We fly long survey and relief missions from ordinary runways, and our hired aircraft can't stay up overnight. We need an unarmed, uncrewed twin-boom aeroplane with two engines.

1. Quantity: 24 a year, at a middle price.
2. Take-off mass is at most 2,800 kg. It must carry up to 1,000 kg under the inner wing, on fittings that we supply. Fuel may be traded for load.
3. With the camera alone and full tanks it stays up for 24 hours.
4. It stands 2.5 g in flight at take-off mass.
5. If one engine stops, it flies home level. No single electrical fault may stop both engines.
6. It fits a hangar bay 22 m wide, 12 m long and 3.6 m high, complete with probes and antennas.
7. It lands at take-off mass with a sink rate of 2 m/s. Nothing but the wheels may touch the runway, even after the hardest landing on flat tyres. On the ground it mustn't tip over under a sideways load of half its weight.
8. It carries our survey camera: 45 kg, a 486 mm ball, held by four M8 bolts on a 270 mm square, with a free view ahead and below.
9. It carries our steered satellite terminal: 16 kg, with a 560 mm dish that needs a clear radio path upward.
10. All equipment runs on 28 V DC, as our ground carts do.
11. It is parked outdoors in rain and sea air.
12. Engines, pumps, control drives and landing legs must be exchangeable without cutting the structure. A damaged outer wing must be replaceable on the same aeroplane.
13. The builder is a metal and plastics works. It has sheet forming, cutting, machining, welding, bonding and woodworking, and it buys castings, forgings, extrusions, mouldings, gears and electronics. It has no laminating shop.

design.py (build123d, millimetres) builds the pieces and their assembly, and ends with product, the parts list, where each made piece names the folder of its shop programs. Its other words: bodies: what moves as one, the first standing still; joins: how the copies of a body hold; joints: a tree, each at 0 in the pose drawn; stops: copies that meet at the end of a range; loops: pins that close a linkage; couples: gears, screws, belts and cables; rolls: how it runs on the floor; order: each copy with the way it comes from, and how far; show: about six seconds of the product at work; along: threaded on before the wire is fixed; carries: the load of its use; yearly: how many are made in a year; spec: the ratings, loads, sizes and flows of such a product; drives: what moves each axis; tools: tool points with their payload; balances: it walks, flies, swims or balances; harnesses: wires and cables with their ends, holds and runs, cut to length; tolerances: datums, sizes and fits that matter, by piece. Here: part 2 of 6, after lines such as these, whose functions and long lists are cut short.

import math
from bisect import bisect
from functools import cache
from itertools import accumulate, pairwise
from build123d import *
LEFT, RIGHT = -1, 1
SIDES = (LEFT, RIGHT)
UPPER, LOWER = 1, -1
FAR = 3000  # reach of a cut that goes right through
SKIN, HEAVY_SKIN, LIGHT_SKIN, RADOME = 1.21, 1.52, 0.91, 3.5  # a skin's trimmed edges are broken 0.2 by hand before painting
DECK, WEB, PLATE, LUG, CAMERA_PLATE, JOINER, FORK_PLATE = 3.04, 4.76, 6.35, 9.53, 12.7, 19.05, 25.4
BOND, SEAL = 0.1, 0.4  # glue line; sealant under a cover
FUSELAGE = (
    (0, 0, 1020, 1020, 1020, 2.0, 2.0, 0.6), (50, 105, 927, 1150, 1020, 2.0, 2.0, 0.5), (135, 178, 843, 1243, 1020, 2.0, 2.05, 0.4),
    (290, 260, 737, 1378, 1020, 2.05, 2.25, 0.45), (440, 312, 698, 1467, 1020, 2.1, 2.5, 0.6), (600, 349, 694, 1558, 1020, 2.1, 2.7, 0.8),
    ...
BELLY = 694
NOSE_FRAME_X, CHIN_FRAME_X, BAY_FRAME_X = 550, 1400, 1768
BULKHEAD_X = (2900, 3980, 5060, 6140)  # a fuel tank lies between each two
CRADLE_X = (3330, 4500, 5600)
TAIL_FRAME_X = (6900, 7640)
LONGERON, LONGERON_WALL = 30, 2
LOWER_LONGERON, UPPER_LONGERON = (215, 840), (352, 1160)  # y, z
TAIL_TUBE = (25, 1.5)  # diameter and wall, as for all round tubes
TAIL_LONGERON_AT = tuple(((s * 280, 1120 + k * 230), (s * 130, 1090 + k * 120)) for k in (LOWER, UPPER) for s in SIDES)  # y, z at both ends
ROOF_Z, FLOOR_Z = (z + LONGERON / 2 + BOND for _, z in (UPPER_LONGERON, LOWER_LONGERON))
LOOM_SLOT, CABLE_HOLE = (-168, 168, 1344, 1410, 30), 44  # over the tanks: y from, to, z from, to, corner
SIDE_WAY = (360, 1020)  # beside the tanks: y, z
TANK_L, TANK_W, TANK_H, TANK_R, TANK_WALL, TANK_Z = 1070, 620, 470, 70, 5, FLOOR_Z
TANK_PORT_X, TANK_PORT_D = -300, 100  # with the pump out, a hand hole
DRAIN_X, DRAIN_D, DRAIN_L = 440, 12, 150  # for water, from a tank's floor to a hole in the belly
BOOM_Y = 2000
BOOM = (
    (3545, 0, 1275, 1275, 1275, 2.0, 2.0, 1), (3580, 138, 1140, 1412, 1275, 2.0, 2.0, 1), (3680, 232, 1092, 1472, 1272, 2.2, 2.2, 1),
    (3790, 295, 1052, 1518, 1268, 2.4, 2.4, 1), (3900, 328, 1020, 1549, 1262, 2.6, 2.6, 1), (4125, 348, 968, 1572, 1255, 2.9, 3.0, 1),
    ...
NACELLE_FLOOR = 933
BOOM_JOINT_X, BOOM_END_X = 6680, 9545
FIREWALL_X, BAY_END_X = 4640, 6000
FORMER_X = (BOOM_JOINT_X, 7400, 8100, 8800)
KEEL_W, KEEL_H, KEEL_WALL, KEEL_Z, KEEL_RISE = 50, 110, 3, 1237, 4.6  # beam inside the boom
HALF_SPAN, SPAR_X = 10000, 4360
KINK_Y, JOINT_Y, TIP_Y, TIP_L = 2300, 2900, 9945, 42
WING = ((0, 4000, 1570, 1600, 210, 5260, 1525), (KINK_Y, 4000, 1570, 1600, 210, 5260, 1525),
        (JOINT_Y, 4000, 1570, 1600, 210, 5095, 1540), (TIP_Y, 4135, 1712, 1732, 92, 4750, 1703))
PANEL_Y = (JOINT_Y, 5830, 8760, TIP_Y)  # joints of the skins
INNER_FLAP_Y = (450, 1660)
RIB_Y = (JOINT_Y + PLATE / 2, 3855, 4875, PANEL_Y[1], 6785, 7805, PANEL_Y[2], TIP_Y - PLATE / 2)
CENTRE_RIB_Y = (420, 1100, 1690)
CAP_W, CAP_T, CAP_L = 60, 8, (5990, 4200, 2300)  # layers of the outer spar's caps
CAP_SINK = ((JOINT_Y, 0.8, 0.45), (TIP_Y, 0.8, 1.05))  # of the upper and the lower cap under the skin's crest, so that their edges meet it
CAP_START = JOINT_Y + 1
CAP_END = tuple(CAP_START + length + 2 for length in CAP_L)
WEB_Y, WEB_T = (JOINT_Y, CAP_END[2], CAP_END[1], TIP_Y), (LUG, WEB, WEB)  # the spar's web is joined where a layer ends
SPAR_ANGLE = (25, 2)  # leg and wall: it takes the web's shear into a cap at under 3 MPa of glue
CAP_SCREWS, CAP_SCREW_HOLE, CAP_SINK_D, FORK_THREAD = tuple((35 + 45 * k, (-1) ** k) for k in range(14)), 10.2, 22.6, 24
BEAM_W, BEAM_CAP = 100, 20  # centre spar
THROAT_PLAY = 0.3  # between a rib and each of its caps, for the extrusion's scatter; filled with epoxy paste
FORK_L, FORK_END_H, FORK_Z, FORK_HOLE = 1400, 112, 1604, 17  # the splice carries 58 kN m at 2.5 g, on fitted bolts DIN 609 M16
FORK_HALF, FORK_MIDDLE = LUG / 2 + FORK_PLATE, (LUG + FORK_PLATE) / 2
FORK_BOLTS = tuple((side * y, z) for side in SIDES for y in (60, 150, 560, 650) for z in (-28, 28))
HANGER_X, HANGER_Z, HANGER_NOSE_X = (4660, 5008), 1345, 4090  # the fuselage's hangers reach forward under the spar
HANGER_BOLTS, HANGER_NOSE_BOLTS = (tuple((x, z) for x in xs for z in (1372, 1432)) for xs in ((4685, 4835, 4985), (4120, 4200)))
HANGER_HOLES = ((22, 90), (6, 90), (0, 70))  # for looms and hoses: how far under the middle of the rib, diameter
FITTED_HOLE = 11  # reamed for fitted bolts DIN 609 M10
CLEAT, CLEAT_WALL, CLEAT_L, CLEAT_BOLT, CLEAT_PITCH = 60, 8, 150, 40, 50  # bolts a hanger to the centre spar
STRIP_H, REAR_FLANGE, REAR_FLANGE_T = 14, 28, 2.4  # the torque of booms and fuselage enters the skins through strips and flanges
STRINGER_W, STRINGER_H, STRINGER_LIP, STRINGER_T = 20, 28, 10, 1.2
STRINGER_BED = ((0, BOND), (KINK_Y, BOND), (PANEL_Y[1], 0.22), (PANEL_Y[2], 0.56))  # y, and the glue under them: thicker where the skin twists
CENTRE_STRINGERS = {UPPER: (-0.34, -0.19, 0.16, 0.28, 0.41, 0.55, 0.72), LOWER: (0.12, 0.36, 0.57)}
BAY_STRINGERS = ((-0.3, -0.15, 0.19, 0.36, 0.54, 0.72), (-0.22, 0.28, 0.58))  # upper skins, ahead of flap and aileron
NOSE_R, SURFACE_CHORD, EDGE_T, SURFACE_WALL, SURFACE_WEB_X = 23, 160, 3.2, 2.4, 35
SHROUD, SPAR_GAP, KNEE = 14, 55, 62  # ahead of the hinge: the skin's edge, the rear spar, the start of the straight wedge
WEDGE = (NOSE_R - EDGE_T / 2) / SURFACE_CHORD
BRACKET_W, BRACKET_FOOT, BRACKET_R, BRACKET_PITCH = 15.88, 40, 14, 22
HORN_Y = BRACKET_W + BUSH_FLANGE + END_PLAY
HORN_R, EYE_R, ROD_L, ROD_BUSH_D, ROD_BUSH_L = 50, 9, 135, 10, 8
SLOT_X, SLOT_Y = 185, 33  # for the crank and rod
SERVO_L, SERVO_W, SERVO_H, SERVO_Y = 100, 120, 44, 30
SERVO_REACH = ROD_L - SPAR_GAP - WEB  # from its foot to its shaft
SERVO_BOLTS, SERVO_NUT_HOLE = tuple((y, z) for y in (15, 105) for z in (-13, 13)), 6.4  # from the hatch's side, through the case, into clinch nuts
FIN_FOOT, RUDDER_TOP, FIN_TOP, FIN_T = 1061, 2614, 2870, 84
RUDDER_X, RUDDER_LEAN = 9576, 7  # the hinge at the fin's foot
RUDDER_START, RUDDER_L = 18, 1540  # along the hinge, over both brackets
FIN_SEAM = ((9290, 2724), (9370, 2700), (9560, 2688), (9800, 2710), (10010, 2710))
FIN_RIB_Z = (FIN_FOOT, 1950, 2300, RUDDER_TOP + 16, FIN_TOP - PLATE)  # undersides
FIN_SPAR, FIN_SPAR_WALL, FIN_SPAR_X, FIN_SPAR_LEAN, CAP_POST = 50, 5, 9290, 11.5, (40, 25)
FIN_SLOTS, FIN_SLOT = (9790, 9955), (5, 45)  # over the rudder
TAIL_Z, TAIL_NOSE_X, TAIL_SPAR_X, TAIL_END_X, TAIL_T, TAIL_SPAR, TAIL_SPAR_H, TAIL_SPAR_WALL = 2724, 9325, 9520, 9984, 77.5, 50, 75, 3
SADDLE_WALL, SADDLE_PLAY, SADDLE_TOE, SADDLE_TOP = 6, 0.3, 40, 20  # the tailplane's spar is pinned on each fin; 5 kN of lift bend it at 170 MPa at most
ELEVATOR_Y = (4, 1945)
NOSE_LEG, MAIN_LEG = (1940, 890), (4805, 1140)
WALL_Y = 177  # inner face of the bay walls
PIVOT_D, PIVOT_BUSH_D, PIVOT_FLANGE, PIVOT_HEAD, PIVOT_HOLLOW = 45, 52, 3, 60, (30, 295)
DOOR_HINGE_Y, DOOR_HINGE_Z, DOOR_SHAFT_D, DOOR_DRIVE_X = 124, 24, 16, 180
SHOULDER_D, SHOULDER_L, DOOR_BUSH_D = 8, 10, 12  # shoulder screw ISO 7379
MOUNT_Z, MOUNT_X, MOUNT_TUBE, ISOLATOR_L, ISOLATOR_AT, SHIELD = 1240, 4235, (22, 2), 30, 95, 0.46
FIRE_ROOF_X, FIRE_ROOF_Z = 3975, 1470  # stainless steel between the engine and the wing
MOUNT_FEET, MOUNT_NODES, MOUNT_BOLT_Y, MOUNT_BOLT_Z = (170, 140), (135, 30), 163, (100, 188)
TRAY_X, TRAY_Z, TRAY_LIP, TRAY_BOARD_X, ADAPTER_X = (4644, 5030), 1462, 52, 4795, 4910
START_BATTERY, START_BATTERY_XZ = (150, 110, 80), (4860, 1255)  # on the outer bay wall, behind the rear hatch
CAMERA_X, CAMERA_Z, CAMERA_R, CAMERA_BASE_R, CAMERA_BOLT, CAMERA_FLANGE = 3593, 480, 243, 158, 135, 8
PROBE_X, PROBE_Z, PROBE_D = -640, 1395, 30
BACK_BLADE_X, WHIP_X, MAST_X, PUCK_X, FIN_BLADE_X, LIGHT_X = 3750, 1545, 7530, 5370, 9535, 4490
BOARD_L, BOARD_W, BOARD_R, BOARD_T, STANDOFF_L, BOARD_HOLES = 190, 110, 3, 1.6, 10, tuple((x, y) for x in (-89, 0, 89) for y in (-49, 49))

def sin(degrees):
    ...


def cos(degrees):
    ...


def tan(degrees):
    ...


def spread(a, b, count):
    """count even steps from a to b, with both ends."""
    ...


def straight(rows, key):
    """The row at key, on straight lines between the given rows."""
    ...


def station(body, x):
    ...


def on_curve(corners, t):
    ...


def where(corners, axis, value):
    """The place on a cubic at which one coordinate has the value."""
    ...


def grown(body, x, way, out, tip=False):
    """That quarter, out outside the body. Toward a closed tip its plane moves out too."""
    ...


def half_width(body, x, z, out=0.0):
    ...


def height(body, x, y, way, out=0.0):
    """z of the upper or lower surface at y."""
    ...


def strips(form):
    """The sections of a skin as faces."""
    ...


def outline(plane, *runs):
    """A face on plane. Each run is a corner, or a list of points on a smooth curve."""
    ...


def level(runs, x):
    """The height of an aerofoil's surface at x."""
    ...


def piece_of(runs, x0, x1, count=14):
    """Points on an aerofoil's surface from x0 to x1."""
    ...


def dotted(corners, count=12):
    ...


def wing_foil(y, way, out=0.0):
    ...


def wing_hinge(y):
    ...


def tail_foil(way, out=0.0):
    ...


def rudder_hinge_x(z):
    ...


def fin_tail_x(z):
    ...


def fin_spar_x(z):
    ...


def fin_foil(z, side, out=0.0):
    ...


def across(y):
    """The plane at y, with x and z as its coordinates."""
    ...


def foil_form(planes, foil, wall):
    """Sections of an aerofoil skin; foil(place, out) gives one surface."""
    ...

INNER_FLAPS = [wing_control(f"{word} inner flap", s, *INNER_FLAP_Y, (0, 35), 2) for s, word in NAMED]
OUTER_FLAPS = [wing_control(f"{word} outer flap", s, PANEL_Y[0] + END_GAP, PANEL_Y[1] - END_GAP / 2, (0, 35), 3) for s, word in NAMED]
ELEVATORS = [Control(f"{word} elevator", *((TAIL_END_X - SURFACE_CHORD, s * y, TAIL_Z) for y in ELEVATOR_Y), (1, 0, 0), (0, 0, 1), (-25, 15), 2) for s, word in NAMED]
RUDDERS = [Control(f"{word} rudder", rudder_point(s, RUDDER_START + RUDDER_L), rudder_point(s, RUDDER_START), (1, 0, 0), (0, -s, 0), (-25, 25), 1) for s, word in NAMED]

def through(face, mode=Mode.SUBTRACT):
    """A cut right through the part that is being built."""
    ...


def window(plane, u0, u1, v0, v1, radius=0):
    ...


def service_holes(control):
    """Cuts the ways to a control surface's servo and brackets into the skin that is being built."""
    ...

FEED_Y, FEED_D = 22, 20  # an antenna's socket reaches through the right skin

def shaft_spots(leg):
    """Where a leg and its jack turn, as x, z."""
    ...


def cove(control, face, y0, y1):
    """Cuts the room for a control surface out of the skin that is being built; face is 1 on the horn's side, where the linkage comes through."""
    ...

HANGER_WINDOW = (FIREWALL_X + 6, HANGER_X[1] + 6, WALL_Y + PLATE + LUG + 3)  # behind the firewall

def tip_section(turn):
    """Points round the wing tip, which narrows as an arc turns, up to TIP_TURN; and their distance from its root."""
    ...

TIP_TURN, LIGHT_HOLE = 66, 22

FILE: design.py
def wing_tip(side):
    with BuildPart() as tip:
        sections = []
        for points, rise in map(tip_section, spread(0, TIP_TURN, 6)):
            curve = Edge.make_spline([across(side * (TIP_Y + BOND + rise)).from_local_coords(p) for p in points], parameters=list(range(len(points))))
            sections.append(Face(Wire([curve, Edge.make_line(curve @ 1, curve @ 0)])))
        loft(sections)
        holes(across(side * TIP_Y), [cable_way(TIP_Y)], LIGHT_HOLE)
    return tip.part


FIN_SECTIONS = (*spread(FIN_FOOT, 1380, 5), *spread(1440, 1900, 10), *spread(1980, 2740, 7))


def fin_form(side, zs=FIN_SECTIONS):
    return foil_form([(z, Plane.XY.offset(z)) for z in zs], lambda z, out: fin_foil(z, side, out), LIGHT_SKIN)


def boom_room():
    """Where the boom runs into the fin, seen from the side."""
    runs = []
    for way in (UPPER, LOWER):
        run = []
        for x in spread(8650, BOOM_END_X + 1, 22):
            z = height(BOOM, x, 0, way)
            for _ in range(12):
                foil = fin_foil(z, RIGHT, -LIGHT_SKIN)
                z = (z + height(BOOM, x, max(level(foil, x) - 3, 0) if x > foil[0][0][0] else 0, way)) / 2
            run.append((x, z + way * 2))
        runs.append(run[::way])
    return outline(Plane.XZ, *runs)


def above_seam(by):
    return outline(Plane.XZ, (9200, FIN_SEAM[0][1] + by), [(x, z + by) for x, z in FIN_SEAM], (10010, 3000), (9200, 3000))


def rudder_outline(ahead, top, foot=FIN_FOOT - 10):
    return outline(Plane.XZ, (rudder_hinge_x(foot) - ahead, foot), (10100, foot), (10100, top), (rudder_hinge_x(top) - ahead, top))


def tail_spar_window(z0, z1):
    """The tailplane's spar and cable come through the inner face of a fin."""
    return window(Plane.XZ, TAIL_SPAR_X - TAIL_SPAR / 2 - 2, TAIL_SPAR_X + 100, z0, z1)


def fin_skin(side, inboard):
    with BuildPart() as skin:
        loft(strips(fin_form(side)))
        through(boom_room())
        through(above_seam(-1))
        through(rudder_outline(SHROUD, RUDDER_TOP + 3))
        if inboard:
            slot = [RUDDERS[0].point(x, y, 0) for x, y in ((0, 0), (-SLOT_X, 0), (-SLOT_X, SLOT_Y), (0, SLOT_Y))]
            through(outline(Plane.XZ, *((p.X, p.Z) for p in slot)))
            service_holes(RUDDERS[side < 0])
            through(tail_spar_window(TAIL_Z - TAIL_SPAR_H / 2 - 4, FIN_TOP))
        else:
            for x in FIN_SLOTS:
                through(window(Plane.XZ, x - FIN_SLOT[0] / 2, x + FIN_SLOT[0] / 2, RUDDER_TOP, RUDDER_TOP + FIN_SLOT[1]))
    return skin.part


CAP_SECTIONS = tuple(spread(2670, FIN_TOP, 3))


def fin_cap(side, inboard):
    with BuildPart() as skin:
        loft(strips(fin_form(side, CAP_SECTIONS)))
        through(above_seam(1), Mode.INTERSECT)
        if inboard:
            through(tail_spar_window(RUDDER_TOP, TAIL_Z + TAIL_SPAR_H / 2 + 0.7))
    return skin.part


def rudder_form(side):
    form = []
    for z in (FIN_FOOT, RUDDER_TOP):
        x, tail, faces = rudder_hinge_x(z), fin_tail_x(z), []
        slope = math.degrees(math.atan((NOSE_R - EDGE_T / 2) / (tail - x)))
        for r in (NOSE_R, NOSE_R - LIGHT_SKIN):
            nose = [Vector(x - r * cos(a), side * r * sin(a), z) for a in spread(0, 90 + slope, 2)]
            faces.append([Edge.make_three_point_arc(*nose), Edge.make_line(nose[-1], (tail, side * (EDGE_T / 2 + r - NOSE_R), z))])
        form.append(tuple(faces))
    return form


def rudder_skin(side):
    with BuildPart() as skin:
        loft(strips(rudder_form(side)), ruled=True)
        for y0, y1 in ((-40, HORN_Y + LUG + 1), (RUDDER_L - HORN_Y, RUDDER_L + 40)):  # room for the brackets and the horn
            corners = [RUDDERS[0].point(x, y, 0) for x, y in ((-40, y0), (30, y0), (30, y1), (-40, y1))]
            through(outline(Plane.XZ, *((p.X, p.Z) for p in corners)))
    return skin.part


def tail_form(way, side):
    return foil_form([(y, across(side * y)) for y in (0, BOOM_Y)], lambda y, out: tail_foil(way, out), LIGHT_SKIN)


def tail_skin(way, side):
    with BuildPart() as skin:
        loft(strips(tail_form(way, side)), ruled=True)
        elevator = ELEVATORS[side > 0]
        cove(elevator, way, -20, elevator.length + 4)
        if way < 0:
            service_holes(elevator)
        fin = fin_foil(TAIL_Z - TAIL_T / 2, RIGHT, 1.5)
        edge = [(x, side * (BOOM_Y - max(level(fin, x), level(fin_foil(TAIL_Z + TAIL_T / 2, RIGHT, 1.5), max(x, 9345))))) for x in spread(TAIL_NOSE_X - 3, TAIL_END_X + 3, 24)]
        through(outline(Plane.XY, (edge[0][0], side * (BOOM_Y + 10)), edge, (edge[-1][0], side * (BOOM_Y + 10))))
    return skin.part


# ---------------------------------------------------------------- frames, spars and ribs


def holes(plane, spots, diameter):
    """Round holes right through the part that is being built."""
    if spots:
        add([Solid.make_cylinder(diameter / 2, 2 * FAR, plane.shift_origin(plane.from_local_coords(p)).offset(-FAR)) for p in spots], mode=Mode.SUBTRACT)


def bore(at, way, diameter, depth):
    """A hole with a flat floor in the part that is being built."""
    add(Solid.make_cylinder(diameter / 2, depth, Plane(at, z_dir=way)), mode=Mode.SUBTRACT)


def tapped(at, way, diameter, pitch, depth):
    """A blind thread, with its core hole three pitches deeper."""
    bore(at, way, diameter, depth)
    bore(at, way, diameter - pitch, depth + 3 * pitch)


def countersunk(at, way, diameter, mouth, depth):
    """A hole for a countersunk screw in the part that is being built."""
    bore(at, way, diameter, depth)
    add(Solid.make_cone(mouth / 2, diameter / 2, (mouth - diameter) / 2, Plane(at, z_dir=way)), mode=Mode.SUBTRACT)


class Fold:
    """A sheet that lies at z, and whose rear (way 1) or front edge (way -1) is folded up into a lip with its outer face at x."""

    def __init__(self, thickness, radius, x, z, way):
        self.thickness, self.radius, self.x, self.z, self.way = thickness, radius, x, z, way
        self.foot_x, self.foot_z = x - way * (radius + thickness), z + radius + thickness  # where the bend begins and ends
        self.flat, self.upright = Plane.XY.offset(z), Plane.YZ.offset(x)

    def sheet(self, bases, lip, spans):
        """Adds the flats, and the bend over each span of y, to the part that is being built."""
        for base in bases:
            extrude(base, self.thickness, dir=(0, 0, 1))
        for y0, y1 in spans:
            ends = [(self.z, self.z + self.thickness)[k] for k in (0, 1, 1, 0)]
            edge = Face(Wire.make_polygon([(self.foot_x, y, z) for y, z in zip((y0, y0, y1, y1), ends)]))
            revolve(edge, Axis((self.foot_x, 0, self.foot_z), (0, -self.way, 0)), 90)
        extrude(lip, self.thickness, dir=(-self.way, 0, 0))


def belt(plane, *circles):
    """The outline that a belt makes round circles given as u, v, radius, counter-clockwise."""
    spot = lambda c, a: plane.from_local_coords((c[0] + c[2] * math.cos(a), c[1] + c[2] * math.sin(a)))
    pairs = list(zip(circles, circles[1:] + circles[:1]))
    angles = [math.atan2(b[1] - a[1], b[0] - a[0]) - math.acos((a[2] - b[2]) / math.dist(a[:2], b[:2])) for a, b in pairs]
    edges = []
    for (a, b), before, after in zip(pairs, angles[-1:] + angles, angles):
        if a[2]:
            edges.append(Edge.make_three_point_arc(spot(a, before), spot(a, before + (after - before) % math.tau / 2), spot(a, after)))
        edges.append(Edge.make_line(spot(a, after), spot(b, after)))
    return Face(Wire(edges))


def both_sides(y, *zs):
    return [(s * y, z) for s in SIDES for z in zs]


def both_sides_at(x, y):
    return [(x, s * y) for s in SIDES]


def frame_face(body, x, wall=HEAVY_SKIN):
    """The outline of a frame that stands at x inside a skin."""
    edges = []
    for way in (LOWER, UPPER):
        front, back = (grown(body, x + k * PLATE / 2, way, -wall - BOND) for k in (-1, 1))
        mid = station(body, x)[3]
        corners = [(min(a[1], b[1]), way * min(way * a[2], way * b[2]) if k else mid) for k, (a, b) in enumerate(zip(front, back))]
        corners[:2] = [(min(grown(body, x + k * PLATE / 2, UPPER, -wall - BOND)[0][1] for k in (-1, 1)), z) for _, z in corners[:2]]
        edges += [Edge.make_bezier(*((0, s * y, z) for y, z in corners)) for s in SIDES]
    return Face(Wire(edges))


def longeron_holes(*places):
    for y, z in places:
        for side in SIDES:
            through(window(Plane.YZ, side * y - LONGERON / 2 - BOND, side * y + LONGERON / 2 + BOND, z - LONGERON / 2 - BOND, z + LONGERON / 2 + BOND))


def cut_above(z):
    through(window(Plane.YZ, -600, 600, z, 2200))


def tail_longeron_at(x):
    return [tuple(straight(((BULKHEAD_X[3], *a), (TAIL_FRAME_X[1], *b)), x)) for a, b in TAIL_LONGERON_AT]


MOUNT_PLATE_Z = HANGER_Z - 5
TAIL_LONGERON_HOLE = TAIL_TUBE[0] + 1.2  # the tubes pass at a slant
NOSE_HINGE = (DOOR_HINGE_Y, BELLY + DOOR_HINGE_Z)
MAIN_HINGE = (DOOR_HINGE_Y, NACELLE_FLOOR + DOOR_HINGE_Z)


def make_nose_frame():
    with BuildPart() as frame:
        extrude(frame_face(FUSELAGE, NOSE_FRAME_X), PLATE / 2, both=True)
        through(window(Plane.YZ, -200, 200, 900, 1280, 110))
        through(window(Plane.YZ, -110, 110, 750, 840, 40))
        longeron_holes(LOWER_LONGERON)
        holes(Plane.YZ, [(0, PROBE_Z)], 21)
    return frame.part


def nose_bay_frame(x, hinge):
    with BuildPart() as frame:
        extrude(frame_face(FUSELAGE, x), PLATE / 2, both=True)
        cut_above(ROOF_Z - BOND)
        through(window(Plane.YZ, -140, 140, 800, 1110, 70))
        holes(Plane.YZ, both_sides(300, 1000), 150)
        longeron_holes(LOWER_LONGERON, UPPER_LONGERON)
        holes(Plane.YZ, [NOSE_HINGE] * hinge, DOOR_BUSH_D)
    return frame.part


def make_chin_frame():
    return nose_bay_frame(CHIN_FRAME_X, False)


def make_bay_frame():
    return nose_bay_frame(BAY_FRAME_X, True)


LIGHTENING_Z = (775, 1490)  # under and over the tanks


def lightening(z):
    return window(Plane.YZ, -145, 145, z - 42, z + 42, 40)


def bulkhead(number):
    x = BULKHEAD_X[number]
    with BuildPart() as frame:
        extrude(frame_face(FUSELAGE, x), PLATE / 2, both=True)
        through(window(Plane.YZ, -150 if number == 0 else -250, 150 if number == 0 else 250, 910, 1120 if number == 0 else 1280, 90))
        longeron_holes(LOWER_LONGERON, UPPER_LONGERON)
        through(window(Plane.YZ, *LOOM_SLOT))
        holes(Plane.YZ, both_sides(*SIDE_WAY), CABLE_HOLE)
        if number == 0:
            holes(Plane.YZ, [NOSE_HINGE], DOOR_BUSH_D)
            through(window(Plane.YZ, -165, 165, 1450, 1590, 60))
        else:
            for z in LIGHTENING_Z:
                through(lightening(z))
        if number == 3:
            holes(Plane.YZ, tail_longeron_at(x), TAIL_LONGERON_HOLE)
    return frame.part


def cradle(number):
    x = CRADLE_X[number]
    with BuildPart() as frame:
        extrude(frame_face(FUSELAGE, x), PLATE / 2, both=True)
        if number == 1:
            cut_above(min(level(wing_foil(0, LOWER), x + k * PLATE / 2) for k in (-1, 1)) - 1)
            through(window(Plane.YZ, -HANGER_WINDOW[2], HANGER_WINDOW[2], MOUNT_PLATE_Z - BOND, 2200))  # the wing's mounts and hangers pass
        through(window(Plane.YZ, -TANK_W / 2 - 1, TANK_W / 2 + 1, TANK_Z - 1, TANK_Z + TANK_H + 1, TANK_R))
        longeron_holes(LOWER_LONGERON, UPPER_LONGERON)
        if number != 1:
            through(window(Plane.YZ, *LOOM_SLOT))
            through(lightening(LIGHTENING_Z[1]))
        holes(Plane.YZ, both_sides(*SIDE_WAY), CABLE_HOLE)
    return frame.part


def tail_frame(number):
    x = TAIL_FRAME_X[number]
    with BuildPart() as frame:
        extrude(frame_face(FUSELAGE, x), PLATE / 2, both=True)
        half, mid = station(FUSELAGE, x)[0], station(FUSELAGE, x)[3]
        holes(Plane.YZ, [(0, mid)], round(half * (1.3, 1.15)[number], -1))
        holes(Plane.YZ, tail_longeron_at(x), TAIL_LONGERON_HOLE)
    return frame.part


def box_tube(width, high, wall, length):
    """Along x from the origin."""
    with BuildPart() as tube:
        with BuildSketch(Plane.YZ):
            Rectangle(width, high)
            Rectangle(width - 2 * wall, high - 2 * wall, mode=Mode.SUBTRACT)
        extrude(amount=length)
    return tube.part


def round_tube(diameter, wall, length):
    """Along z from the origin."""
    with BuildPart() as tube:
        with BuildSketch():
            Circle(diameter / 2)
            Circle(diameter / 2 - wall, mode=Mode.SUBTRACT)
        extrude(amount=length)
    return tube.part


LOWER_LONGERON_L, UPPER_LONGERON_L = (BULKHEAD_X[3] - x + 2 * PLATE for x in (NOSE_FRAME_X, CHIN_FRAME_X))
TAIL_LONGERON_L = 1540


def make_lower_longeron():
    return box_tube(LONGERON, LONGERON, LONGERON_WALL, LOWER_LONGERON_L)


def make_upper_longeron():
    return box_tube(LONGERON, LONGERON, LONGERON_WALL, UPPER_LONGERON_L)


def make_tail_longeron():
    return round_tube(*TAIL_TUBE, TAIL_LONGERON_L)


# Bought boxes: length, width, height; and where they stand
BATTERY, POWER_UNIT, COMPUTER, NAVIGATOR, RADIO, DISH_FOOT = (250, 170, 170), (240, 300, 100), (220, 150, 80), (120, 100, 70), (240, 150, 70), (180, 180, 12)
BATTERY_XY, POWER_UNIT_XY = ((740, -95), (740, 95)), (1130, 0)
COMPUTER_XY, RADIO_XY, NAVIGATOR_XY, DISH_XY, ROOF_BOARD_XY = both_sides_at(2770, 265), both_sides_at(2080, 265), (2080, 0), (1780, 0), ((2400, 0), (2720, 0))
SWITCH, SWITCH_XZ = (90, 70, 40), (1830, 800)  # on the left wall of the nose bay
ROOF_PORTS, TRAY_PORTS, PORT_HOLE = ((2400, 120), (2400, 265), (2540, 265)), ((4735, 125), (4865, 125)), 70  # x, y
HOSE_PORT, HOSE_HOLE = (4672, 152), 22  # fuel passes the tray apart from the cables


def feet(box, at=(0, 0)):
    return [(at[0] + i * (box[0] / 2 - 12), at[1] + j * (box[1] / 2 - 12)) for i in SIDES for j in SIDES]


FLOOR_SCREWS = [p for at in BATTERY_XY for p in feet(BATTERY, at)] + feet(POWER_UNIT, POWER_UNIT_XY)
ROOF_BOXES = [*(("Flight computer", COMPUTER, at) for at in COMPUTER_XY), *(("Radio", RADIO, at) for at in RADIO_XY), ("Navigation unit", NAVIGATOR, NAVIGATOR_XY), ("Satellite dish", DISH_FOOT, DISH_XY)]
ROOF_SCREWS = [p for _, box, at in ROOF_BOXES for p in feet(box, at)]
STANDOFF_HOLE = 4.2


def board_holes(at):
    return [(at[0] + x, at[1] + y) for x, y in BOARD_HOLES]


def make_battery_floor():
    with BuildPart() as floor:
        half = LOWER_LONGERON[0] + LONGERON / 2
        extrude(window(Plane.XY, NOSE_FRAME_X + PLATE / 2 + BOND, CHIN_FRAME_X - PLATE / 2 - BOND, -half, half, 4), DECK, dir=(0, 0, 1))
        holes(Plane.XY, FLOOR_SCREWS, 5.5)
        holes(Plane.XY, [*BATTERY_XY, POWER_UNIT_XY], 110)
    return floor.part


def make_bay_roof():
    with BuildPart() as roof:
        half = UPPER_LONGERON[0] + LONGERON / 2
        extrude(window(Plane.XY, CHIN_FRAME_X - PLATE / 2, BULKHEAD_X[0] - PLATE / 2 - BOND, -half, half, 4), DECK, dir=(0, 0, 1))
        holes(Plane.XY, ROOF_SCREWS, 5.5)
        holes(Plane.XY, [p for at in ROOF_BOARD_XY for p in board_holes(at)], STANDOFF_HOLE)
        holes(Plane.XY, [(1570, y) for y in (-220, 0, 220)], 150)
        holes(Plane.XY, [p for port in ROOF_PORTS for p in both_sides_at(*port)], PORT_HOLE)
    return roof.part


CAMERA_PLATE_Z = LOWER_LONGERON[1] - LONGERON / 2 - BOND - CAMERA_PLATE
CAMERA_BOLTS = [(CAMERA_X + i * CAMERA_BOLT, j * CAMERA_BOLT) for i in SIDES for j in SIDES]


def make_camera_plate():
    with BuildPart() as plate:
        half, reach = LOWER_LONGERON[0] + LONGERON / 2, CAMERA_BOLT + 25
        extrude(window(Plane.XY, CAMERA_X - reach, CAMERA_X + reach, -half, half, 12), CAMERA_PLATE, dir=(0, 0, 1))
        holes(Plane.XY, CAMERA_BOLTS, 8)
        through(window(Plane.XY, CAMERA_X - 110, CAMERA_X + 110, -180, 180, 40))
    return plate.part


def make_wing_mount():
    with BuildPart() as wall:
        extrude(window(Plane.XZ, BULKHEAD_X[1] + PLATE / 2 + BOND, BULKHEAD_X[2] - PLATE / 2 - BOND, MOUNT_PLATE_Z, TRAY_Z), PLATE / 2, both=True)
        holes(Plane.XZ, HANGER_NOSE_BOLTS + HANGER_BOLTS, FITTED_HOLE)
    return wall.part


def tank_block(inset):
    with BuildPart() as solid:
        Box(TANK_L - 2 * inset, TANK_W - 2 * inset, TANK_H - 2 * inset)
        fillet(solid.edges(), TANK_R - inset)
    return solid.part


def make_fuel_tank():
    outside, inside = tank_block(0), tank_block(TANK_WALL)
    with BuildPart() as tank:
        add(outside)
        add(inside, mode=Mode.SUBTRACT)
        bore((TANK_PORT_X, 0, TANK_H / 2), (0, 0, -1), TANK_PORT_D, 2 * TANK_WALL)
        bore((DRAIN_X, FEED_Y, -TANK_H / 2), (0, 0, 1), DRAIN_D, 2 * TANK_WALL)
    return tank.part


def bay_wall(body, x0, x1, top, leg, floor, *more):
    """A side wall of a gear bay; it carries the leg's pivot, the jack's anchor and the door's servo. more: other holes, as places and diameter."""
    x0, x1, y = x0 + PLATE / 2 + BOND, x1 - PLATE / 2 - BOND, WALL_Y + PLATE
    bottom = [(x, height(body, x, y, LOWER, -HEAVY_SKIN - 2 * BOND)) for x in spread(x0, x1, 12)]
    with BuildPart() as wall:
        extrude(outline(Plane.XZ, bottom, *top(x1, x0)), PLATE / 2, both=True)
        holes(Plane.XZ, shaft_spots(leg), PIVOT_D)
        holes(Plane.XZ, [(leg[0] + DOOR_DRIVE_X + SERVO_Y + y, floor + DOOR_HINGE_Z + DOOR_SERVO_RISE + z) for y, z in SERVO_BOLTS], SERVO_NUT_HOLE)
        for spots, diameter in more:
            holes(Plane.XZ, spots, diameter)
        holes(Plane.XZ, [(leg[0] + x, floor + 200) for x in (500, 800)], 190)
        holes(Plane.XZ, [(leg[0] + 230, floor + 310)], 130)
    return wall.part


DOOR_SERVO_Y = WALL_Y - SERVO_REACH
DOOR_SERVO_RISE = math.sqrt(ROD_L ** 2 - (DOOR_HINGE_Y - DOOR_SERVO_Y) ** 2)


def make_nose_bay_wall():
    return bay_wall(FUSELAGE, BAY_FRAME_X, BULKHEAD_X[0], lambda *xs: [(x, ROOF_Z - BOND) for x in xs], NOSE_LEG, BELLY, (feet(SWITCH, SWITCH_XZ), 5.5))


def make_main_bay_wall():
    crown = lambda x1, x0: ([(x, height(BOOM, x, WALL_Y + PLATE, UPPER, -HEAVY_SKIN - SEAL)) for x in spread(x1, 5260, 8)], (5200, TRAY_Z), (x0, TRAY_Z))
    return bay_wall(BOOM, FIREWALL_X, BAY_END_X, crown, MAIN_LEG, NACELLE_FLOOR, (HANGER_BOLTS, FITTED_HOLE), (feet(START_BATTERY, START_BATTERY_XZ), 5.5), ([(5860, 1133)], 190), ([(5800, 1335)], 130))


MOUNT_BOLTS = both_sides(MOUNT_BOLT_Y, *(MOUNT_Z + way * z for way in (LOWER, UPPER) for z in MOUNT_BOLT_Z))  # one beside each tube
PORT_Y, PORT_Z, PORT_D = (70, 115), 1345, 24  # for cables and the fuel hose
FIREWALL_PORTS = [p for y in PORT_Y for p in both_sides(y, PORT_Z)]
START_PORT, START_PORT_D = (WALL_Y + PLATE + START_BATTERY[2] / 2, START_BATTERY_XZ[1]), 30


def firewall(thickness, hinges):
    """As it stands in the left boom; the right one has it turned round."""
    with BuildPart() as wall:
        extrude(frame_face(BOOM, FIREWALL_X, HEAVY_SKIN + (0 if hinges else 0.6)), thickness / 2, both=True)
        cut_above(level(wing_foil(0, LOWER), FIREWALL_X - PLATE) - 1.5)
        holes(Plane.YZ, MOUNT_BOLTS, 11)
        holes(Plane.YZ, FIREWALL_PORTS, PORT_D)
        holes(Plane.YZ, [(-START_PORT[0], START_PORT[1])], START_PORT_D)
        holes(Plane.YZ, [MAIN_HINGE], DOOR_BUSH_D if hinges else 15)
    return wall.part


def make_firewall():
    return firewall(PLATE, True)


def make_fire_shield():
    return firewall(SHIELD, False)


def mirrored(run):
    """A run of x, y on the other side of y = 0, and backward."""
    return [(x, -y) for x, y in run[::-1]]


ROOF_FOLD = Fold(SHIELD, 0.7, FIRE_ROOF_X, FIRE_ROOF_Z, -1)


def make_fire_roof():
    """Welded to the fire shield, and sealed to the nacelle's skins with fireproof mastic."""
    fold, inset = ROOF_FOLD, -HEAVY_SKIN - BOND
    edge = [(x, half_width(BOOM, x, fold.z + SHIELD, inset)) for x in spread(fold.x + 30, FIREWALL_X - PLATE / 2 - SHIELD - BOND / 2, 10)]
    half = half_width(BOOM, fold.x, fold.foot_z, inset)
    crown = [(y, height(BOOM, fold.x, y, UPPER, inset)) for y in spread(-half, half, 20)[1:-1]]
    with BuildPart() as roof:
        fold.sheet([outline(fold.flat, (fold.foot_x, half), edge, mirrored(edge), (fold.foot_x, -half))], outline(fold.upright, [(-half, fold.foot_z), *crown, (half, fold.foot_z)]), [(-half, half)])
    return roof.part


def keel_z(x):
    return KEEL_Z + (x - BAY_END_X) * tan(KEEL_RISE)


def former_cable_holes(x):
    return [(s * (KEEL_W / 2 + 34), keel_z(x)) for s in SIDES]


def former(x):
    with BuildPart() as frame:
        extrude(frame_face(BOOM, x), PLATE / 2, both=True)
        high = KEEL_H / 2 / cos(KEEL_RISE) + PLATE / 2 * tan(KEEL_RISE) + BOND / 2
        through(window(Plane.YZ, -KEEL_W / 2 - BOND, KEEL_W / 2 + BOND, keel_z(x) - high, keel_z(x) + high))
        holes(Plane.YZ, former_cable_holes(x), CABLE_HOLE)
        if x == BAY_END_X:
            holes(Plane.YZ, both_sides(*MAIN_HINGE), DOOR_BUSH_D)
            holes(Plane.YZ, both_sides(60, 1385), CABLE_HOLE + 16)
            holes(Plane.YZ, [(0, 1065)], 160)
        elif x < FORMER_X[2]:
            holes(Plane.YZ, [(0, (height(BOOM, x, 0, way) + keel_z(x) + way * high) / 2) for way in (UPPER, LOWER)], 80 if x == BOOM_JOINT_X else 56)
    return frame.part


KEEL_PLANE = Plane((BAY_END_X, 0, KEEL_Z), x_dir=(cos(KEEL_RISE), 0, sin(KEEL_RISE)), z_dir=(-sin(KEEL_RISE), 0, cos(KEEL_RISE)))
KEEL_START = -12
KEEL_MITRE = RUDDER_LEAN + KEEL_RISE
KEEL_L = ((rudder_hinge_x(KEEL_Z) - BAY_END_X) * cos(RUDDER_LEAN) - SPAR_GAP - WEB - BOND) / cos(KEEL_MITRE)  # to the rudder spar


def mitred(stock, *cuts):
    """A length along x with its ends sawn; each cut is a place on the axis, the end that goes, and its lean toward +x going up."""
    with BuildPart() as bar:
        add(stock)
        for x, end, lean in cuts:
            split(bisect_by=Plane((x, 0, 0), z_dir=(end * cos(lean), 0, -end * sin(lean))), keep=Keep.BOTTOM)
    return bar.part


def make_boom_keel():
    return mitred(Pos(KEEL_START) * box_tube(KEEL_W, KEEL_H, KEEL_WALL, KEEL_L + 60), (KEEL_L, 1, KEEL_MITRE))


TRAY_FOLD = Fold(HEAVY_SKIN, 2, TRAY_X[1], TRAY_Z, 1)


def make_board_tray():
    """With its lip it shuts the board off from the wheel bay."""
    fold, half = TRAY_FOLD, WALL_Y + PLATE - 0.5
    with BuildPart() as tray:
        fold.sheet([window(fold.flat, TRAY_X[0], fold.foot_x, -half, half)], window(fold.upright, -half, half, fold.foot_z, TRAY_Z + TRAY_LIP), [(-half, half)])
        holes(Plane.XY, board_holes((TRAY_BOARD_X, 0)), STANDOFF_HOLE)
        holes(Plane.XY, [p for port in TRAY_PORTS for p in both_sides_at(*port)], PORT_HOLE)
        holes(Plane.XY, both_sides_at(*HOSE_PORT), HOSE_HOLE)
        holes(Plane.XY, [(ADAPTER_X, 0)], 6.5)
    return tray.part


def beam_outline():
    """The centre spar's section as x, z; its caps follow the skins."""
    upper, lower = ([(x, level(wing_foil(JOINT_Y, way, -SKIN - BOND), x)) for x in spread(SPAR_X - BEAM_W / 2, SPAR_X + BEAM_W / 2, 4)] for way in (UPPER, LOWER))
    z0, z1 = beam_throat()
    side = lambda s: [(SPAR_X + s * half, z) for half, z in ((BEAM_W / 2, z1), (LUG / 2, z1), (LUG / 2, z0), (BEAM_W / 2, z0))][::s]
    return [(round(x, 2), round(z, 2)) for x, z in upper + side(1) + lower[::-1] + side(-1)]


def beam_throat():
    return [WING[0][3] + way * (WING[0][4] / 2 - SKIN - BEAM_CAP) for way in (LOWER, UPPER)]


FORK_SPOTS = {side: [(side * (JOINT_Y + y), FORK_Z + z) for y, z in FORK_BOLTS] for side in SIDES}
BEAM_BOLTS = [p for side in SIDES for p in FORK_SPOTS[side] if abs(p[0]) < JOINT_Y]
HANGER_Y = WALL_Y + PLATE + LUG / 2
HANGERS = ((HANGER_Y, -1), (BOOM_Y - HANGER_Y, 1), (BOOM_Y + HANGER_Y, -1))  # y, and the side on which the cleat lies
CLEAT_Z = [WING[0][3] + k * CLEAT_PITCH for k in (-1, 0, 1)]
CLEAT_BOLTS = [(side * (y + way * (LUG / 2 + CLEAT_BOLT)), z) for side in SIDES for y, way in HANGERS for z in CLEAT_Z]

def make_centre_spar():
    with BuildPart() as spar:
        extrude(outline(Plane.XZ, *beam_outline()), JOINT_Y - BOND, both=True)
        holes(Plane.YZ.offset(SPAR_X), BEAM_BOLTS, FORK_HOLE)
        holes(Plane.YZ.offset(SPAR_X), CLEAT_BOLTS, FITTED_HOLE)
    return spar.part


def cap_z(y, way, layers):
    """The face of an outer spar's cap that lies under so many layers."""
    mid, thick = straight(WING[2:], y)[2:4]
    return mid + way * (thick / 2 - SKIN - straight(CAP_SINK, y)[way < 0] - layers * (CAP_T + BOND))


def layers_at(y):
    return sum(y < end for end in CAP_END)


def cap_plane(way, side=RIGHT):
    """The outer face of a cap: x runs along it from its root."""
    root, tip = (Vector(SPAR_X, side * y, cap_z(y, way, 0)) for y in (CAP_START, TIP_Y))
    along = (tip - root).normalized()
    return Plane(root, x_dir=along, z_dir=Vector(0, -along.Z, along.Y) * side * way)


CAP_SPOTS = [(x, k * FORK_MIDDLE) for x, k in CAP_SCREWS]


def spar_cap(layer):
    with BuildPart() as cap:
        Box(CAP_L[layer], CAP_W, CAP_T, align=(Align.MIN, Align.CENTER, Align.MAX))
        holes(Plane.XY, CAP_SPOTS, CAP_SCREW_HOLE)
        for spot in CAP_SPOTS * (layer == 0):
            countersunk((*spot, 0), (0, 0, -1), CAP_SCREW_HOLE, CAP_SINK_D, CAP_T)
    return cap.part


def angle_bar(leg, wall, length):
    """Along x about the origin, with its legs toward +y and +z."""
    with BuildPart() as bar:
        with BuildSketch(Plane.YZ):
            Polygon((0, 0), (leg, 0), (leg, wall), (wall, wall), (wall, leg), (0, leg), align=None)
        extrude(amount=length / 2, both=True)
    return bar.part


ANGLE_RUNS = tuple(pairwise((FORK_L / 2, *CAP_L[::-1])))  # along a cap, beside each web


def spar_angle_l(number):
    return ANGLE_RUNS[number][1] - ANGLE_RUNS[number][0] - 10


def spar_angle(number):
    return angle_bar(*SPAR_ANGLE, spar_angle_l(number))


CLEAT_HOLES = [(k * CLEAT_PITCH, CLEAT_BOLT) for k in (-1, 0, 1)]


def make_hanger_cleat():
    with BuildPart() as cleat:
        add(angle_bar(CLEAT, CLEAT_WALL, CLEAT_L))
        for plane in (Plane.XY, Plane.XZ):
            holes(plane, CLEAT_HOLES, FITTED_HOLE)
    return cleat.part


def spar_web(number):
    y0, y1 = WEB_Y[number:number + 2]
    steps = sorted(end for end in CAP_END if y0 < end < y1)
    edge = lambda way: [(y, cap_z(y, way, layers_at((a + b) / 2)) - way * 0.05) for a, b in pairwise((y0, *steps, y1)) for y in (a, b)]
    with BuildPart() as web:
        extrude(outline(Plane.YZ, *edge(LOWER), *edge(UPPER)[::-1]), WEB_T[number] / 2, both=True)
        holes(Plane.YZ, [p for p in FORK_SPOTS[RIGHT] if y0 < p[0] < y1], FORK_HOLE)
    return web.part


def fork_plate_face():
    edge = lambda way: [(JOINT_Y - FORK_L / 2, FORK_Z + way * FORK_END_H / 2), *((y, cap_z(y, way, len(CAP_L)) + way * 0.05) for y in (JOINT_Y - 100, JOINT_Y + FORK_L / 2))]
    return outline(Plane.YZ, *edge(LOWER), *edge(UPPER)[::-1])


def fork_threads(face):
    """The threads for the caps' screws in the plate on one face of the web, as mouth and way in."""
    planes = [cap_plane(way).offset(0.05 - len(CAP_L) * (CAP_T + BOND)) for way in (LOWER, UPPER)]
    return [(Vector(0, p.Y, p.Z), -plane.z_dir) for plane in planes for spot in CAP_SPOTS for p in [plane.from_local_coords(spot)] if (p.X - SPAR_X) * face > 0]


def fork_plate(face):
    """Its outer half fills the outer spar from cap to cap, and is screwed and bonded there; its inner half is bolted to the centre spar."""
    with BuildPart() as plate:
        extrude(fork_plate_face(), FORK_PLATE / 2, both=True)
        holes(Plane.YZ, FORK_SPOTS[RIGHT], FORK_HOLE)
        for mouth, way in fork_threads(face):
            tapped(mouth - way * 0.1, way, 10, 1.5, FORK_THREAD + 0.1)
    return plate.part


def stringer_section():
    half = [(STRINGER_W / 2, 0), (STRINGER_W / 2, STRINGER_T), (STRINGER_T / 2, STRINGER_T), (STRINGER_T / 2, STRINGER_H - STRINGER_T), (STRINGER_LIP / 2, STRINGER_H - STRINGER_T), (STRINGER_LIP / 2, STRINGER_H)]
    return half + [(-y, z) for y, z in half[::-1]]


STRIP_END = LUG / 2 + JOINER + 2
STRINGER_SPANS = {"Centre": (HANGERS[0][0] + STRIP_END, HANGERS[1][0] - STRIP_END), "Hatch": (5 - WALL_Y, WALL_Y - 5), "Root": (KINK_Y + 5, JOINT_Y - 5), "Outer": (PANEL_Y[0] + 10, PANEL_Y[1] - 10)}


def stringer_l(kind):
    return round(STRINGER_SPANS[kind][1] - STRINGER_SPANS[kind][0])


def stringer(kind):
    """Along x about the origin, with its foot on z = 0."""
    with BuildPart() as bar:
        extrude(outline(Plane.YZ, *stringer_section()), stringer_l(kind) / 2, both=True)
    return bar.part


def stringer_plane(y, way, place):
    """Where a stringer's foot lies at y: x runs along it, and z into the wing."""

    bed = 2 * BOND if place < 0 else straight(STRINGER_BED, abs(y))[0]

    def on_skin(y, place):
        front, middle, _ = wing_foil(y, way, -SKIN - bed)
        x, z = on_curve(front, 1 + place) if place < 0 else on_curve(middle, place)
        return Vector(x, y, z)

    along = (on_skin(y + 1, place) - on_skin(y - 1, place)).normalized()
    return Plane(on_skin(y, place), x_dir=along, z_dir=along.cross(on_skin(y, place + 0.002) - on_skin(y, place - 0.002)) * way)


def stringers_through(y):
    """The stringers that pass a rib, as surface and place."""
    if y in CENTRE_RIB_Y:
        return [(way, place) for way, places in CENTRE_STRINGERS.items() for place in places]
    return [(UPPER, place) for (y0, y1), places in zip(pairwise(PANEL_Y), BAY_STRINGERS) if y0 + 10 < y < y1 - 10 for place in places]


def stringer_notches(y):
    """Cuts them into the rib that is being built; they are open straight up or down, the way the skins go on."""
    for way, place in stringers_through(y):
        plane = stringer_plane(y, way, place)
        corners = [plane.from_local_coords((0, *p)) for p in stringer_section()]
        floor = way * min(way * p.Z for p in corners) - way * 1.5
        through(window(Plane.XZ, min(p.X for p in corners) - 1.5, max(p.X for p in corners) + 1.5, floor, floor + way * 80, 2))


def rear_spar_x(y, z):
    """Where the rear spar's front face lies."""
    control = (INNER_FLAPS if y < KINK_Y else OUTER_FLAPS)[1]
    at, n = control.point(-SPAR_GAP - WEB - BOND / 5, 0, 0), control.plane.x_dir
    return min(at.X - (n.Y * (y + k * PLATE / 2 - at.Y) + n.Z * (z - at.Z)) / n.X for k in (-1, 1))


def inside_wing(y, way):
    return wing_foil(y, way, -SKIN - BOND - (0.06 if y >= JOINT_Y else 0))


def spar_notch(y, fore_aft):
    """The corners of a rib's edge against the main spar, from the lower skin to the upper."""
    if not layers_at(y) or 0 < y - JOINT_Y < FORK_L / 2:
        x = SPAR_X + fore_aft * ((FORK_HALF if layers_at(y) else WEB_T[-1] / 2) + BOND)
        return [(x, level(inside_wing(y, way), x)) for way in (LOWER, UPPER)]
    if y < JOINT_Y:
        reach, web, heights = BEAM_W / 2, LUG / 2, [z - way * THROAT_PLAY for z, way in zip(beam_throat(), (LOWER, UPPER))]
    else:
        reach, heights = CAP_W / 2, [cap_z(y, way, layers_at(y)) - way * 2 * BOND for way in (LOWER, UPPER)]
        heights = [z - way * (SPAR_ANGLE[0] + 1) * (fore_aft < 0) for z, way in zip(heights, (LOWER, UPPER))]
        web = WEB_T[bisect(WEB_Y, y) - 1] / 2
    return [(SPAR_X + fore_aft * (half + BOND), z) for half, z in ((reach, heights[0]), (web, heights[0]), (web, heights[1]), (reach, heights[1]))]


def mid_wing(x, y):
    return sum(level(wing_foil(y, way), x) for way in (UPPER, LOWER)) / 2


def cable_way(y):
    """Where the loom runs through the outer ribs, as x, z: beside the spar, but clear of the fork's nuts and in line with the tip light."""
    x = SPAR_X + (105 if y > RIB_Y[-2] else 70 if y < RIB_Y[1] else 45)
    return x, mid_wing(x, y)


def rib_holes(y, end=5040):
    """A rib's lightening holes as x, z, diameter."""
    x, found = cable_way(y)[0] + 45 if y > JOINT_Y else SPAR_X + 75, []
    while (size := round(level(inside_wing(y, UPPER), x + 50) - level(inside_wing(y, LOWER), x + 50) - 44)) > 24 and x + size < end - 25:
        found.append((x + size / 2, mid_wing(x + size / 2, y), size))
        x += size + 24
    return found


def under_stringers(y, x, z, size):
    """A lightening hole, drawn in at the top where stringers pass the rib."""
    less = (STRINGER_H - 4) * bool(stringers_through(y))
    return x, z - less / 2, size - less


def rear_flange_z(x):
    """The outside of the inner flap spar's flanges, from its middle, at x from its rear face."""
    faces = [sorted((p.X + SPAR_GAP, abs(p.Z)) for x_, z in piece_of(inside_wing(0, way), 4960, 5080, 40) for p in [INNER_FLAPS[1].plane.to_local_coords(Vector(x_, 0, z))]) for way in (UPPER, LOWER)]
    return round(min(straight(face, x)[0] for face in faces), 2)


def rear_flange_room(way):
    """What a centre rib leaves free for one of those flanges."""
    inner = [(x, rear_flange_z(x) - REAR_FLANGE_T - 2 * BOND) for x in (0, -REAR_FLANGE - 0.5)]
    points = [INNER_FLAPS[1].point(x - SPAR_GAP, 0, way * z) for x, z in (*inner, *((x, z + 8) for x, z in inner[::-1]))]
    return outline(Plane.XZ, *((p.X, p.Z) for p in points))


def wing_rib(y, thickness=PLATE, tongue=None):
    upper, lower = (inside_wing(y, way) for way in (UPPER, LOWER))
    notch = spar_notch(y, 1)
    if y > RIB_Y[-2]:
        ends = [upper[2][-1][0] - 30] * 2
    else:
        ends = [wing_hinge(y).X] * 2
        for _ in range(4):
            ends = [rear_spar_x(y, level(foil, x)) for foil, x in zip((upper, lower), ends)]
    with BuildPart() as rib:
        extrude(outline(Plane.XZ, *notch, piece_of(upper, notch[0][0], ends[0]), piece_of(lower, ends[1], notch[0][0])), thickness / 2, both=True)
        openings = rib_holes(y, ends[1])
        if tongue:
            face, bolts = tongue
            extrude(face, thickness / 2, both=True)
            holes(Plane.XZ, [*bolts, *((SPAR_X + LUG / 2 + CLEAT_BOLT, z) for z in CLEAT_Z)], FITTED_HOLE)
            openings = [(x, z - drop, size) for (x, z, _), (drop, size) in zip(openings, HANGER_HOLES)]
        else:
            stringer_notches(y)
            openings = [under_stringers(y, *opening) for opening in openings]
        for way in (UPPER, LOWER) * (y < JOINT_Y):
            through(rear_flange_room(way))
        holes(Plane.XZ, [cable_way(y)] * (y > JOINT_Y), CABLE_HOLE)
        for x, z, size in openings:
            holes(Plane.XZ, [(x, z)] * (size > 20), size)
    return rib.part


def nose_rib(y, thickness=PLATE):
    upper, lower = (inside_wing(y, way)[0] for way in (UPPER, LOWER))
    notch = spar_notch(y, -1)
    runs = [[on_curve(foil, t) for t in spread(0, where(foil, 0, notch[0][0]), 14)] for foil in (upper, lower)]
    with BuildPart() as rib:
        extrude(outline(Plane.XZ, runs[0][::-1], runs[1], *notch), thickness / 2, both=True)
        x = (upper[0][0] + 2 * notch[0][0]) / 3 - 10
        top, bottom = (level([foil], x) for foil in (upper, lower))
        x, z, size = under_stringers(y, x, (top + bottom) / 2, round(top - bottom - 50))
        holes(Plane.XZ, [(x, z)], size)
        stringer_notches(y)
    return rib.part


def make_centre_rib():
    return wing_rib(CENTRE_RIB_Y[0])


def make_centre_nose_rib():
    return nose_rib(CENTRE_RIB_Y[0], WEB)


def make_hanger():
    """A strong rib whose tongue is bolted to a boom."""
    return wing_rib(CENTRE_RIB_Y[0], LUG, (window(Plane.XZ, *HANGER_X, HANGER_Z, 1545, 12), HANGER_BOLTS))


def make_fuselage_hanger():
    """Its tongue is bolted to the fuselage on both sides of the centre of mass."""
    under, behind = level(wing_foil(0, LOWER), SPAR_X) - 1, SPAR_X + BEAM_W / 2 + 12
    with BuildSketch(Plane.XZ) as tongue:
        Polygon((HANGER_NOSE_X, HANGER_Z), (HANGER_X[1], HANGER_Z), (HANGER_X[1], 1545), (behind, 1545), (behind, under), (HANGER_NOSE_X, under), align=None)
        fillet([v for v in tongue.vertices() if v.X in (HANGER_NOSE_X, HANGER_X[1])], 12)
    return wing_rib(CENTRE_RIB_Y[0], LUG, (tongue.sketch.face(), HANGER_NOSE_BOLTS + HANGER_BOLTS))


def hanger_strip(way):
    """Welded along a hanger's upper or lower edge, where it makes a flange for the skin; the bead on that side is dressed flush."""
    edge = piece_of(inside_wing(0, way), SPAR_X + BEAM_W / 2 + 2, HANGER_X[1])
    with BuildPart() as strip:
        extrude(outline(Plane.XZ, edge, [(x, z - way * STRIP_H) for x, z in edge[::-1]]), JOINER / 2, both=True)
    return strip.part


def make_closing_rib():
    """Closes the fixed trailing edge beside a flap or an aileron."""
    half = lambda x: NOSE_R - WEDGE * x - SKIN - 3 * BOND
    with BuildPart() as rib:
        extrude(outline(Plane.XZ, *((x, way * half(x)) for x, way in ((BOND - SPAR_GAP, 1), (BOND - SPAR_GAP, -1), (140, -1), (140, 1)))), PLATE / 2, both=True)
    return rib.part


def rear_spar_holes(control):
    return ([(y, z * BRACKET_PITCH / 2) for y in control.brackets for z in SIDES], 6.6), ([(SERVO_Y + y, z) for y, z in SERVO_BOLTS], SERVO_NUT_HOLE)


def rear_spar(control, y0, y1, *heights):
    """The web that carries a control surface's brackets and servo, in that surface's frame; it has one height, or several at even steps."""
    heights *= 2 if len(heights) == 1 else 1
    edge = list(zip(spread(y0, y1, len(heights) - 1), heights))
    with BuildPart() as spar:
        extrude(outline(Plane.YZ, *((y, way * high / 2) for way in (LOWER, UPPER) for y, high in edge[::-way])), WEB, dir=(-1, 0, 0))
        for spots, diameter in rear_spar_holes(control):
            holes(Plane.YZ, spots, diameter)
    return spar.part


def spar_height(wall):
    return round(2 * (NOSE_R + WEDGE * SPAR_GAP - wall - BOND), 1)


INNER_SPAR_Y = (BOND - INNER_FLAP_Y[0], KINK_Y - INNER_FLAP_Y[0])


def channel_section():
    """The inner flap spar's section as x, z; its flanges lie on the skins."""
    outside = [(x, rear_flange_z(x)) for x in (0, -REAR_FLANGE / 2, -REAR_FLANGE)]
    half = outside + [(x, round(rear_flange_z(x) - REAR_FLANGE_T, 2)) for x in (-REAR_FLANGE, -WEB)]
    return half + mirrored(half)


def make_inner_flap_spar():
    with BuildPart() as spar:
        extrude(outline(across(INNER_SPAR_Y[0]), *channel_section()), INNER_SPAR_Y[1] - INNER_SPAR_Y[0], dir=(0, 1, 0))
        for spots, diameter in rear_spar_holes(INNER_FLAPS[0]):
            holes(Plane.YZ, spots, diameter)
    return spar.part


def make_outer_rear_spar():
    return rear_spar(OUTER_FLAPS[0], -7.5, OUTER_FLAPS[0].length + 13.5, spar_height(SKIN) - 0.1)


def make_elevator_spar():
    return rear_spar(ELEVATORS[0], BOND - ELEVATOR_Y[0], ELEVATORS[0].length + 10, spar_height(LIGHT_SKIN))


def make_rudder_spar():
    top = (RUDDERS[0].point(-SPAR_GAP - WEB, 0, 0).Z + BOND - FIN_RIB_Z[3]) / cos(RUDDER_LEAN)
    foot = RUDDER_L + 25
    spots = [RUDDERS[0].point(-SPAR_GAP, y, 0) for y in spread(top, foot, 4)]
    return rear_spar(RUDDERS[0], top, foot, *(round(2 * (level(fin_foil(p.Z, RIGHT, -LIGHT_SKIN), p.X) - BOND), 1) for p in spots))


FIN_SPAR_FOOT = (keel_z(FIN_SPAR_X) + (KEEL_H / 2 + BOND) / cos(KEEL_RISE) - (FIN_SPAR_X - fin_spar_x(0)) * tan(KEEL_RISE)) / (1 - tan(KEEL_RISE) * tan(FIN_SPAR_LEAN))
SADDLE_HALF, SADDLE_FLOOR = (TAIL_SPAR + SADDLE_PLAY) / 2 + SADDLE_WALL, -TAIL_SPAR_H / 2 - 0.5
FIN_SPAR_L = (TAIL_Z + SADDLE_FLOOR - SADDLE_WALL - BOND - FIN_SPAR_FOOT) / cos(FIN_SPAR_LEAN)
FIN_SPAR_CUTS = (-FIN_SPAR_LEAN - KEEL_RISE, -FIN_SPAR_LEAN)
FIN_SPAR_PLANE = Plane((fin_spar_x(FIN_SPAR_FOOT), 0, FIN_SPAR_FOOT), x_dir=(sin(FIN_SPAR_LEAN), 0, cos(FIN_SPAR_LEAN)), z_dir=(-cos(FIN_SPAR_LEAN), 0, sin(FIN_SPAR_LEAN)))
CAP_POST_Z = TAIL_Z + TAIL_SPAR_H / 2 + BOND
CAP_POST_L, CAP_POST_SCREWS, CAP_POST_THREAD = FIN_RIB_Z[-1] - CAP_POST_Z, (-11, 11), 16
CAP_SCREW_SINK = 13.6
FIN_BLADE_SOCKET = 60  # behind the antenna's middle


def make_fin_spar():
    return mitred(Pos(-30) * box_tube(FIN_SPAR, FIN_SPAR, FIN_SPAR_WALL, FIN_SPAR_L + 60), (0, -1, FIN_SPAR_CUTS[0]), (FIN_SPAR_L, 1, FIN_SPAR_CUTS[1]))


def make_cap_post():
    """A fin's cap is screwed to it, and lifts off the tailplane's bolt."""
    with BuildPart() as post:
        Box(*CAP_POST, CAP_POST_L, align=(Align.CENTER, Align.CENTER, Align.MIN))
        for x in CAP_POST_SCREWS:
            tapped((x, 0, CAP_POST_L), (0, 0, -1), 6, 1, CAP_POST_THREAD)
    return post.part


def saddle_section():
    """As x, z from the bolt."""
    inner, base = SADDLE_HALF - SADDLE_WALL, SADDLE_FLOOR - SADDLE_WALL
    return [(-SADDLE_TOE, base), (SADDLE_HALF, base), (SADDLE_HALF, SADDLE_TOP), (inner, SADDLE_TOP), (inner, SADDLE_FLOOR), (-inner, SADDLE_FLOOR), (-inner, SADDLE_TOP), (-SADDLE_HALF, SADDLE_TOP),
            (-SADDLE_HALF, SADDLE_FLOOR), (-SADDLE_TOE, SADDLE_FLOOR)]


def make_tail_saddle():
    with BuildPart() as seat_:
        extrude(outline(Plane.XZ, *saddle_section()), FIN_SPAR / 2, both=True)
        holes(Plane.YZ, [(0, 0)], FITTED_HOLE)
    return seat_.part


def fin_cable_x(z):
    return fin_spar_x(z) + 68


def fin_rib(number):
    z = FIN_RIB_Z[number]
    low, high = (fin_foil(z + k * PLATE, RIGHT, -LIGHT_SKIN - BOND) for k in (0, 1))
    foil = max(low, high, key=lambda f: f[0][0][0])
    end = rudder_hinge_x(z) - (SPAR_GAP + WEB + BOND / 2) / cos(RUDDER_LEAN) if z < RUDDER_TOP else fin_tail_x(z) - 30
    nose, rest = dotted(foil[0]), piece_of(foil, foil[0][-1][0], end)
    with BuildPart() as rib:
        extrude(outline(Plane.XY, nose, rest, mirrored(rest), mirrored(nose)), PLATE, dir=(0, 0, 1))
        if 0 < number < 4:
            reach = FIN_SPAR / 2 / cos(FIN_SPAR_LEAN) + BOND / 2
            through(window(Plane.XY, fin_spar_x(z) - reach, fin_spar_x(z + PLATE) + reach, -FIN_SPAR / 2 - BOND, FIN_SPAR / 2 + BOND))
            holes(Plane.XY, [(fin_cable_x(z), 0)], CABLE_HOLE)
        if number == 4:
            holes(Plane.XY, [(FIN_BLADE_X + FIN_BLADE_SOCKET, 0)], FEED_D)
            for x in CAP_POST_SCREWS:
                countersunk((TAIL_SPAR_X + x, 0, PLATE), (0, 0, -1), 6.6, CAP_SCREW_SINK, PLATE)
    return rib.part


TAIL_SPAR_L = 2 * BOOM_Y + TAIL_SPAR
TAIL_CABLE_X = TAIL_SPAR_X + 68


def make_tailplane_spar():
    with BuildPart() as spar:
        add(box_tube(TAIL_SPAR, TAIL_SPAR_H, TAIL_SPAR_WALL, TAIL_SPAR_L))
        holes(Plane.XZ, [(TAIL_SPAR_L / 2 + side * BOOM_Y, 0) for side in SIDES], FITTED_HOLE)
    return spar.part


def make_tailplane_rib():
    upper, lower = (tail_foil(way, -LIGHT_SKIN - BOND) for way in (UPPER, LOWER))
    start, end = TAIL_SPAR_X + TAIL_SPAR / 2 + BOND, TAIL_END_X - SURFACE_CHORD - SPAR_GAP - WEB - BOND
    with BuildPart() as rib:
        extrude(outline(Plane.XZ, piece_of(upper, start, end), piece_of(lower, end, start)), PLATE / 2, both=True)
        holes(Plane.XZ, [(x, TAIL_Z) for x in (TAIL_CABLE_X, TAIL_CABLE_X + 65, TAIL_CABLE_X + 130)], CABLE_HOLE)
    return rib.part


def make_tailplane_nose_rib():
    upper, lower = (tail_foil(way, -LIGHT_SKIN - BOND)[0] for way in (UPPER, LOWER))
    runs = [[on_curve(foil, t) for t in spread(0, where(foil, 0, TAIL_SPAR_X - TAIL_SPAR / 2 - BOND), 12)] for foil in (upper, lower)]
    with BuildPart() as rib:
        extrude(outline(Plane.XZ, runs[0][::-1], runs[1]), PLATE / 2, both=True)
        holes(Plane.XZ, [(TAIL_SPAR_X - 70, TAIL_Z)], CABLE_HOLE)
    return rib.part


# ---------------------------------------------------------------- control surfaces and their linkage


def surface_outline(inset=0.0, end=SURFACE_CHORD):
    """A control surface's section, cut off square at end."""
    half = NOSE_R - WEDGE * end - inset
    return belt(Plane.XZ, (0, 0, NOSE_R - inset), (end, -half, 0), (end, half, 0))


def surface_section():
    with BuildSketch(Plane.XZ) as section:
        add(Plane.XZ.to_local_coords(surface_outline()))
        add(Plane.XZ.to_local_coords(surface_outline(SURFACE_WALL, SURFACE_CHORD - 20)), mode=Mode.SUBTRACT)
        with Locations((SURFACE_WEB_X, 0)):
            Rectangle(SURFACE_WALL, 2 * (NOSE_R - WEDGE * SURFACE_WEB_X) - SURFACE_WALL)
    return section.sketch.face()


def surface(control):
    with BuildPart() as shell:
        extrude(surface_section(), control.span, dir=(0, 1, 0))
    return shell.part


def make_inner_flap():
    return surface(INNER_FLAPS[0])


def make_outer_surface():
    """One span of an outer flap or an aileron."""
    return surface(OUTER_FLAPS[0])


def make_elevator():
    return surface(ELEVATORS[0])
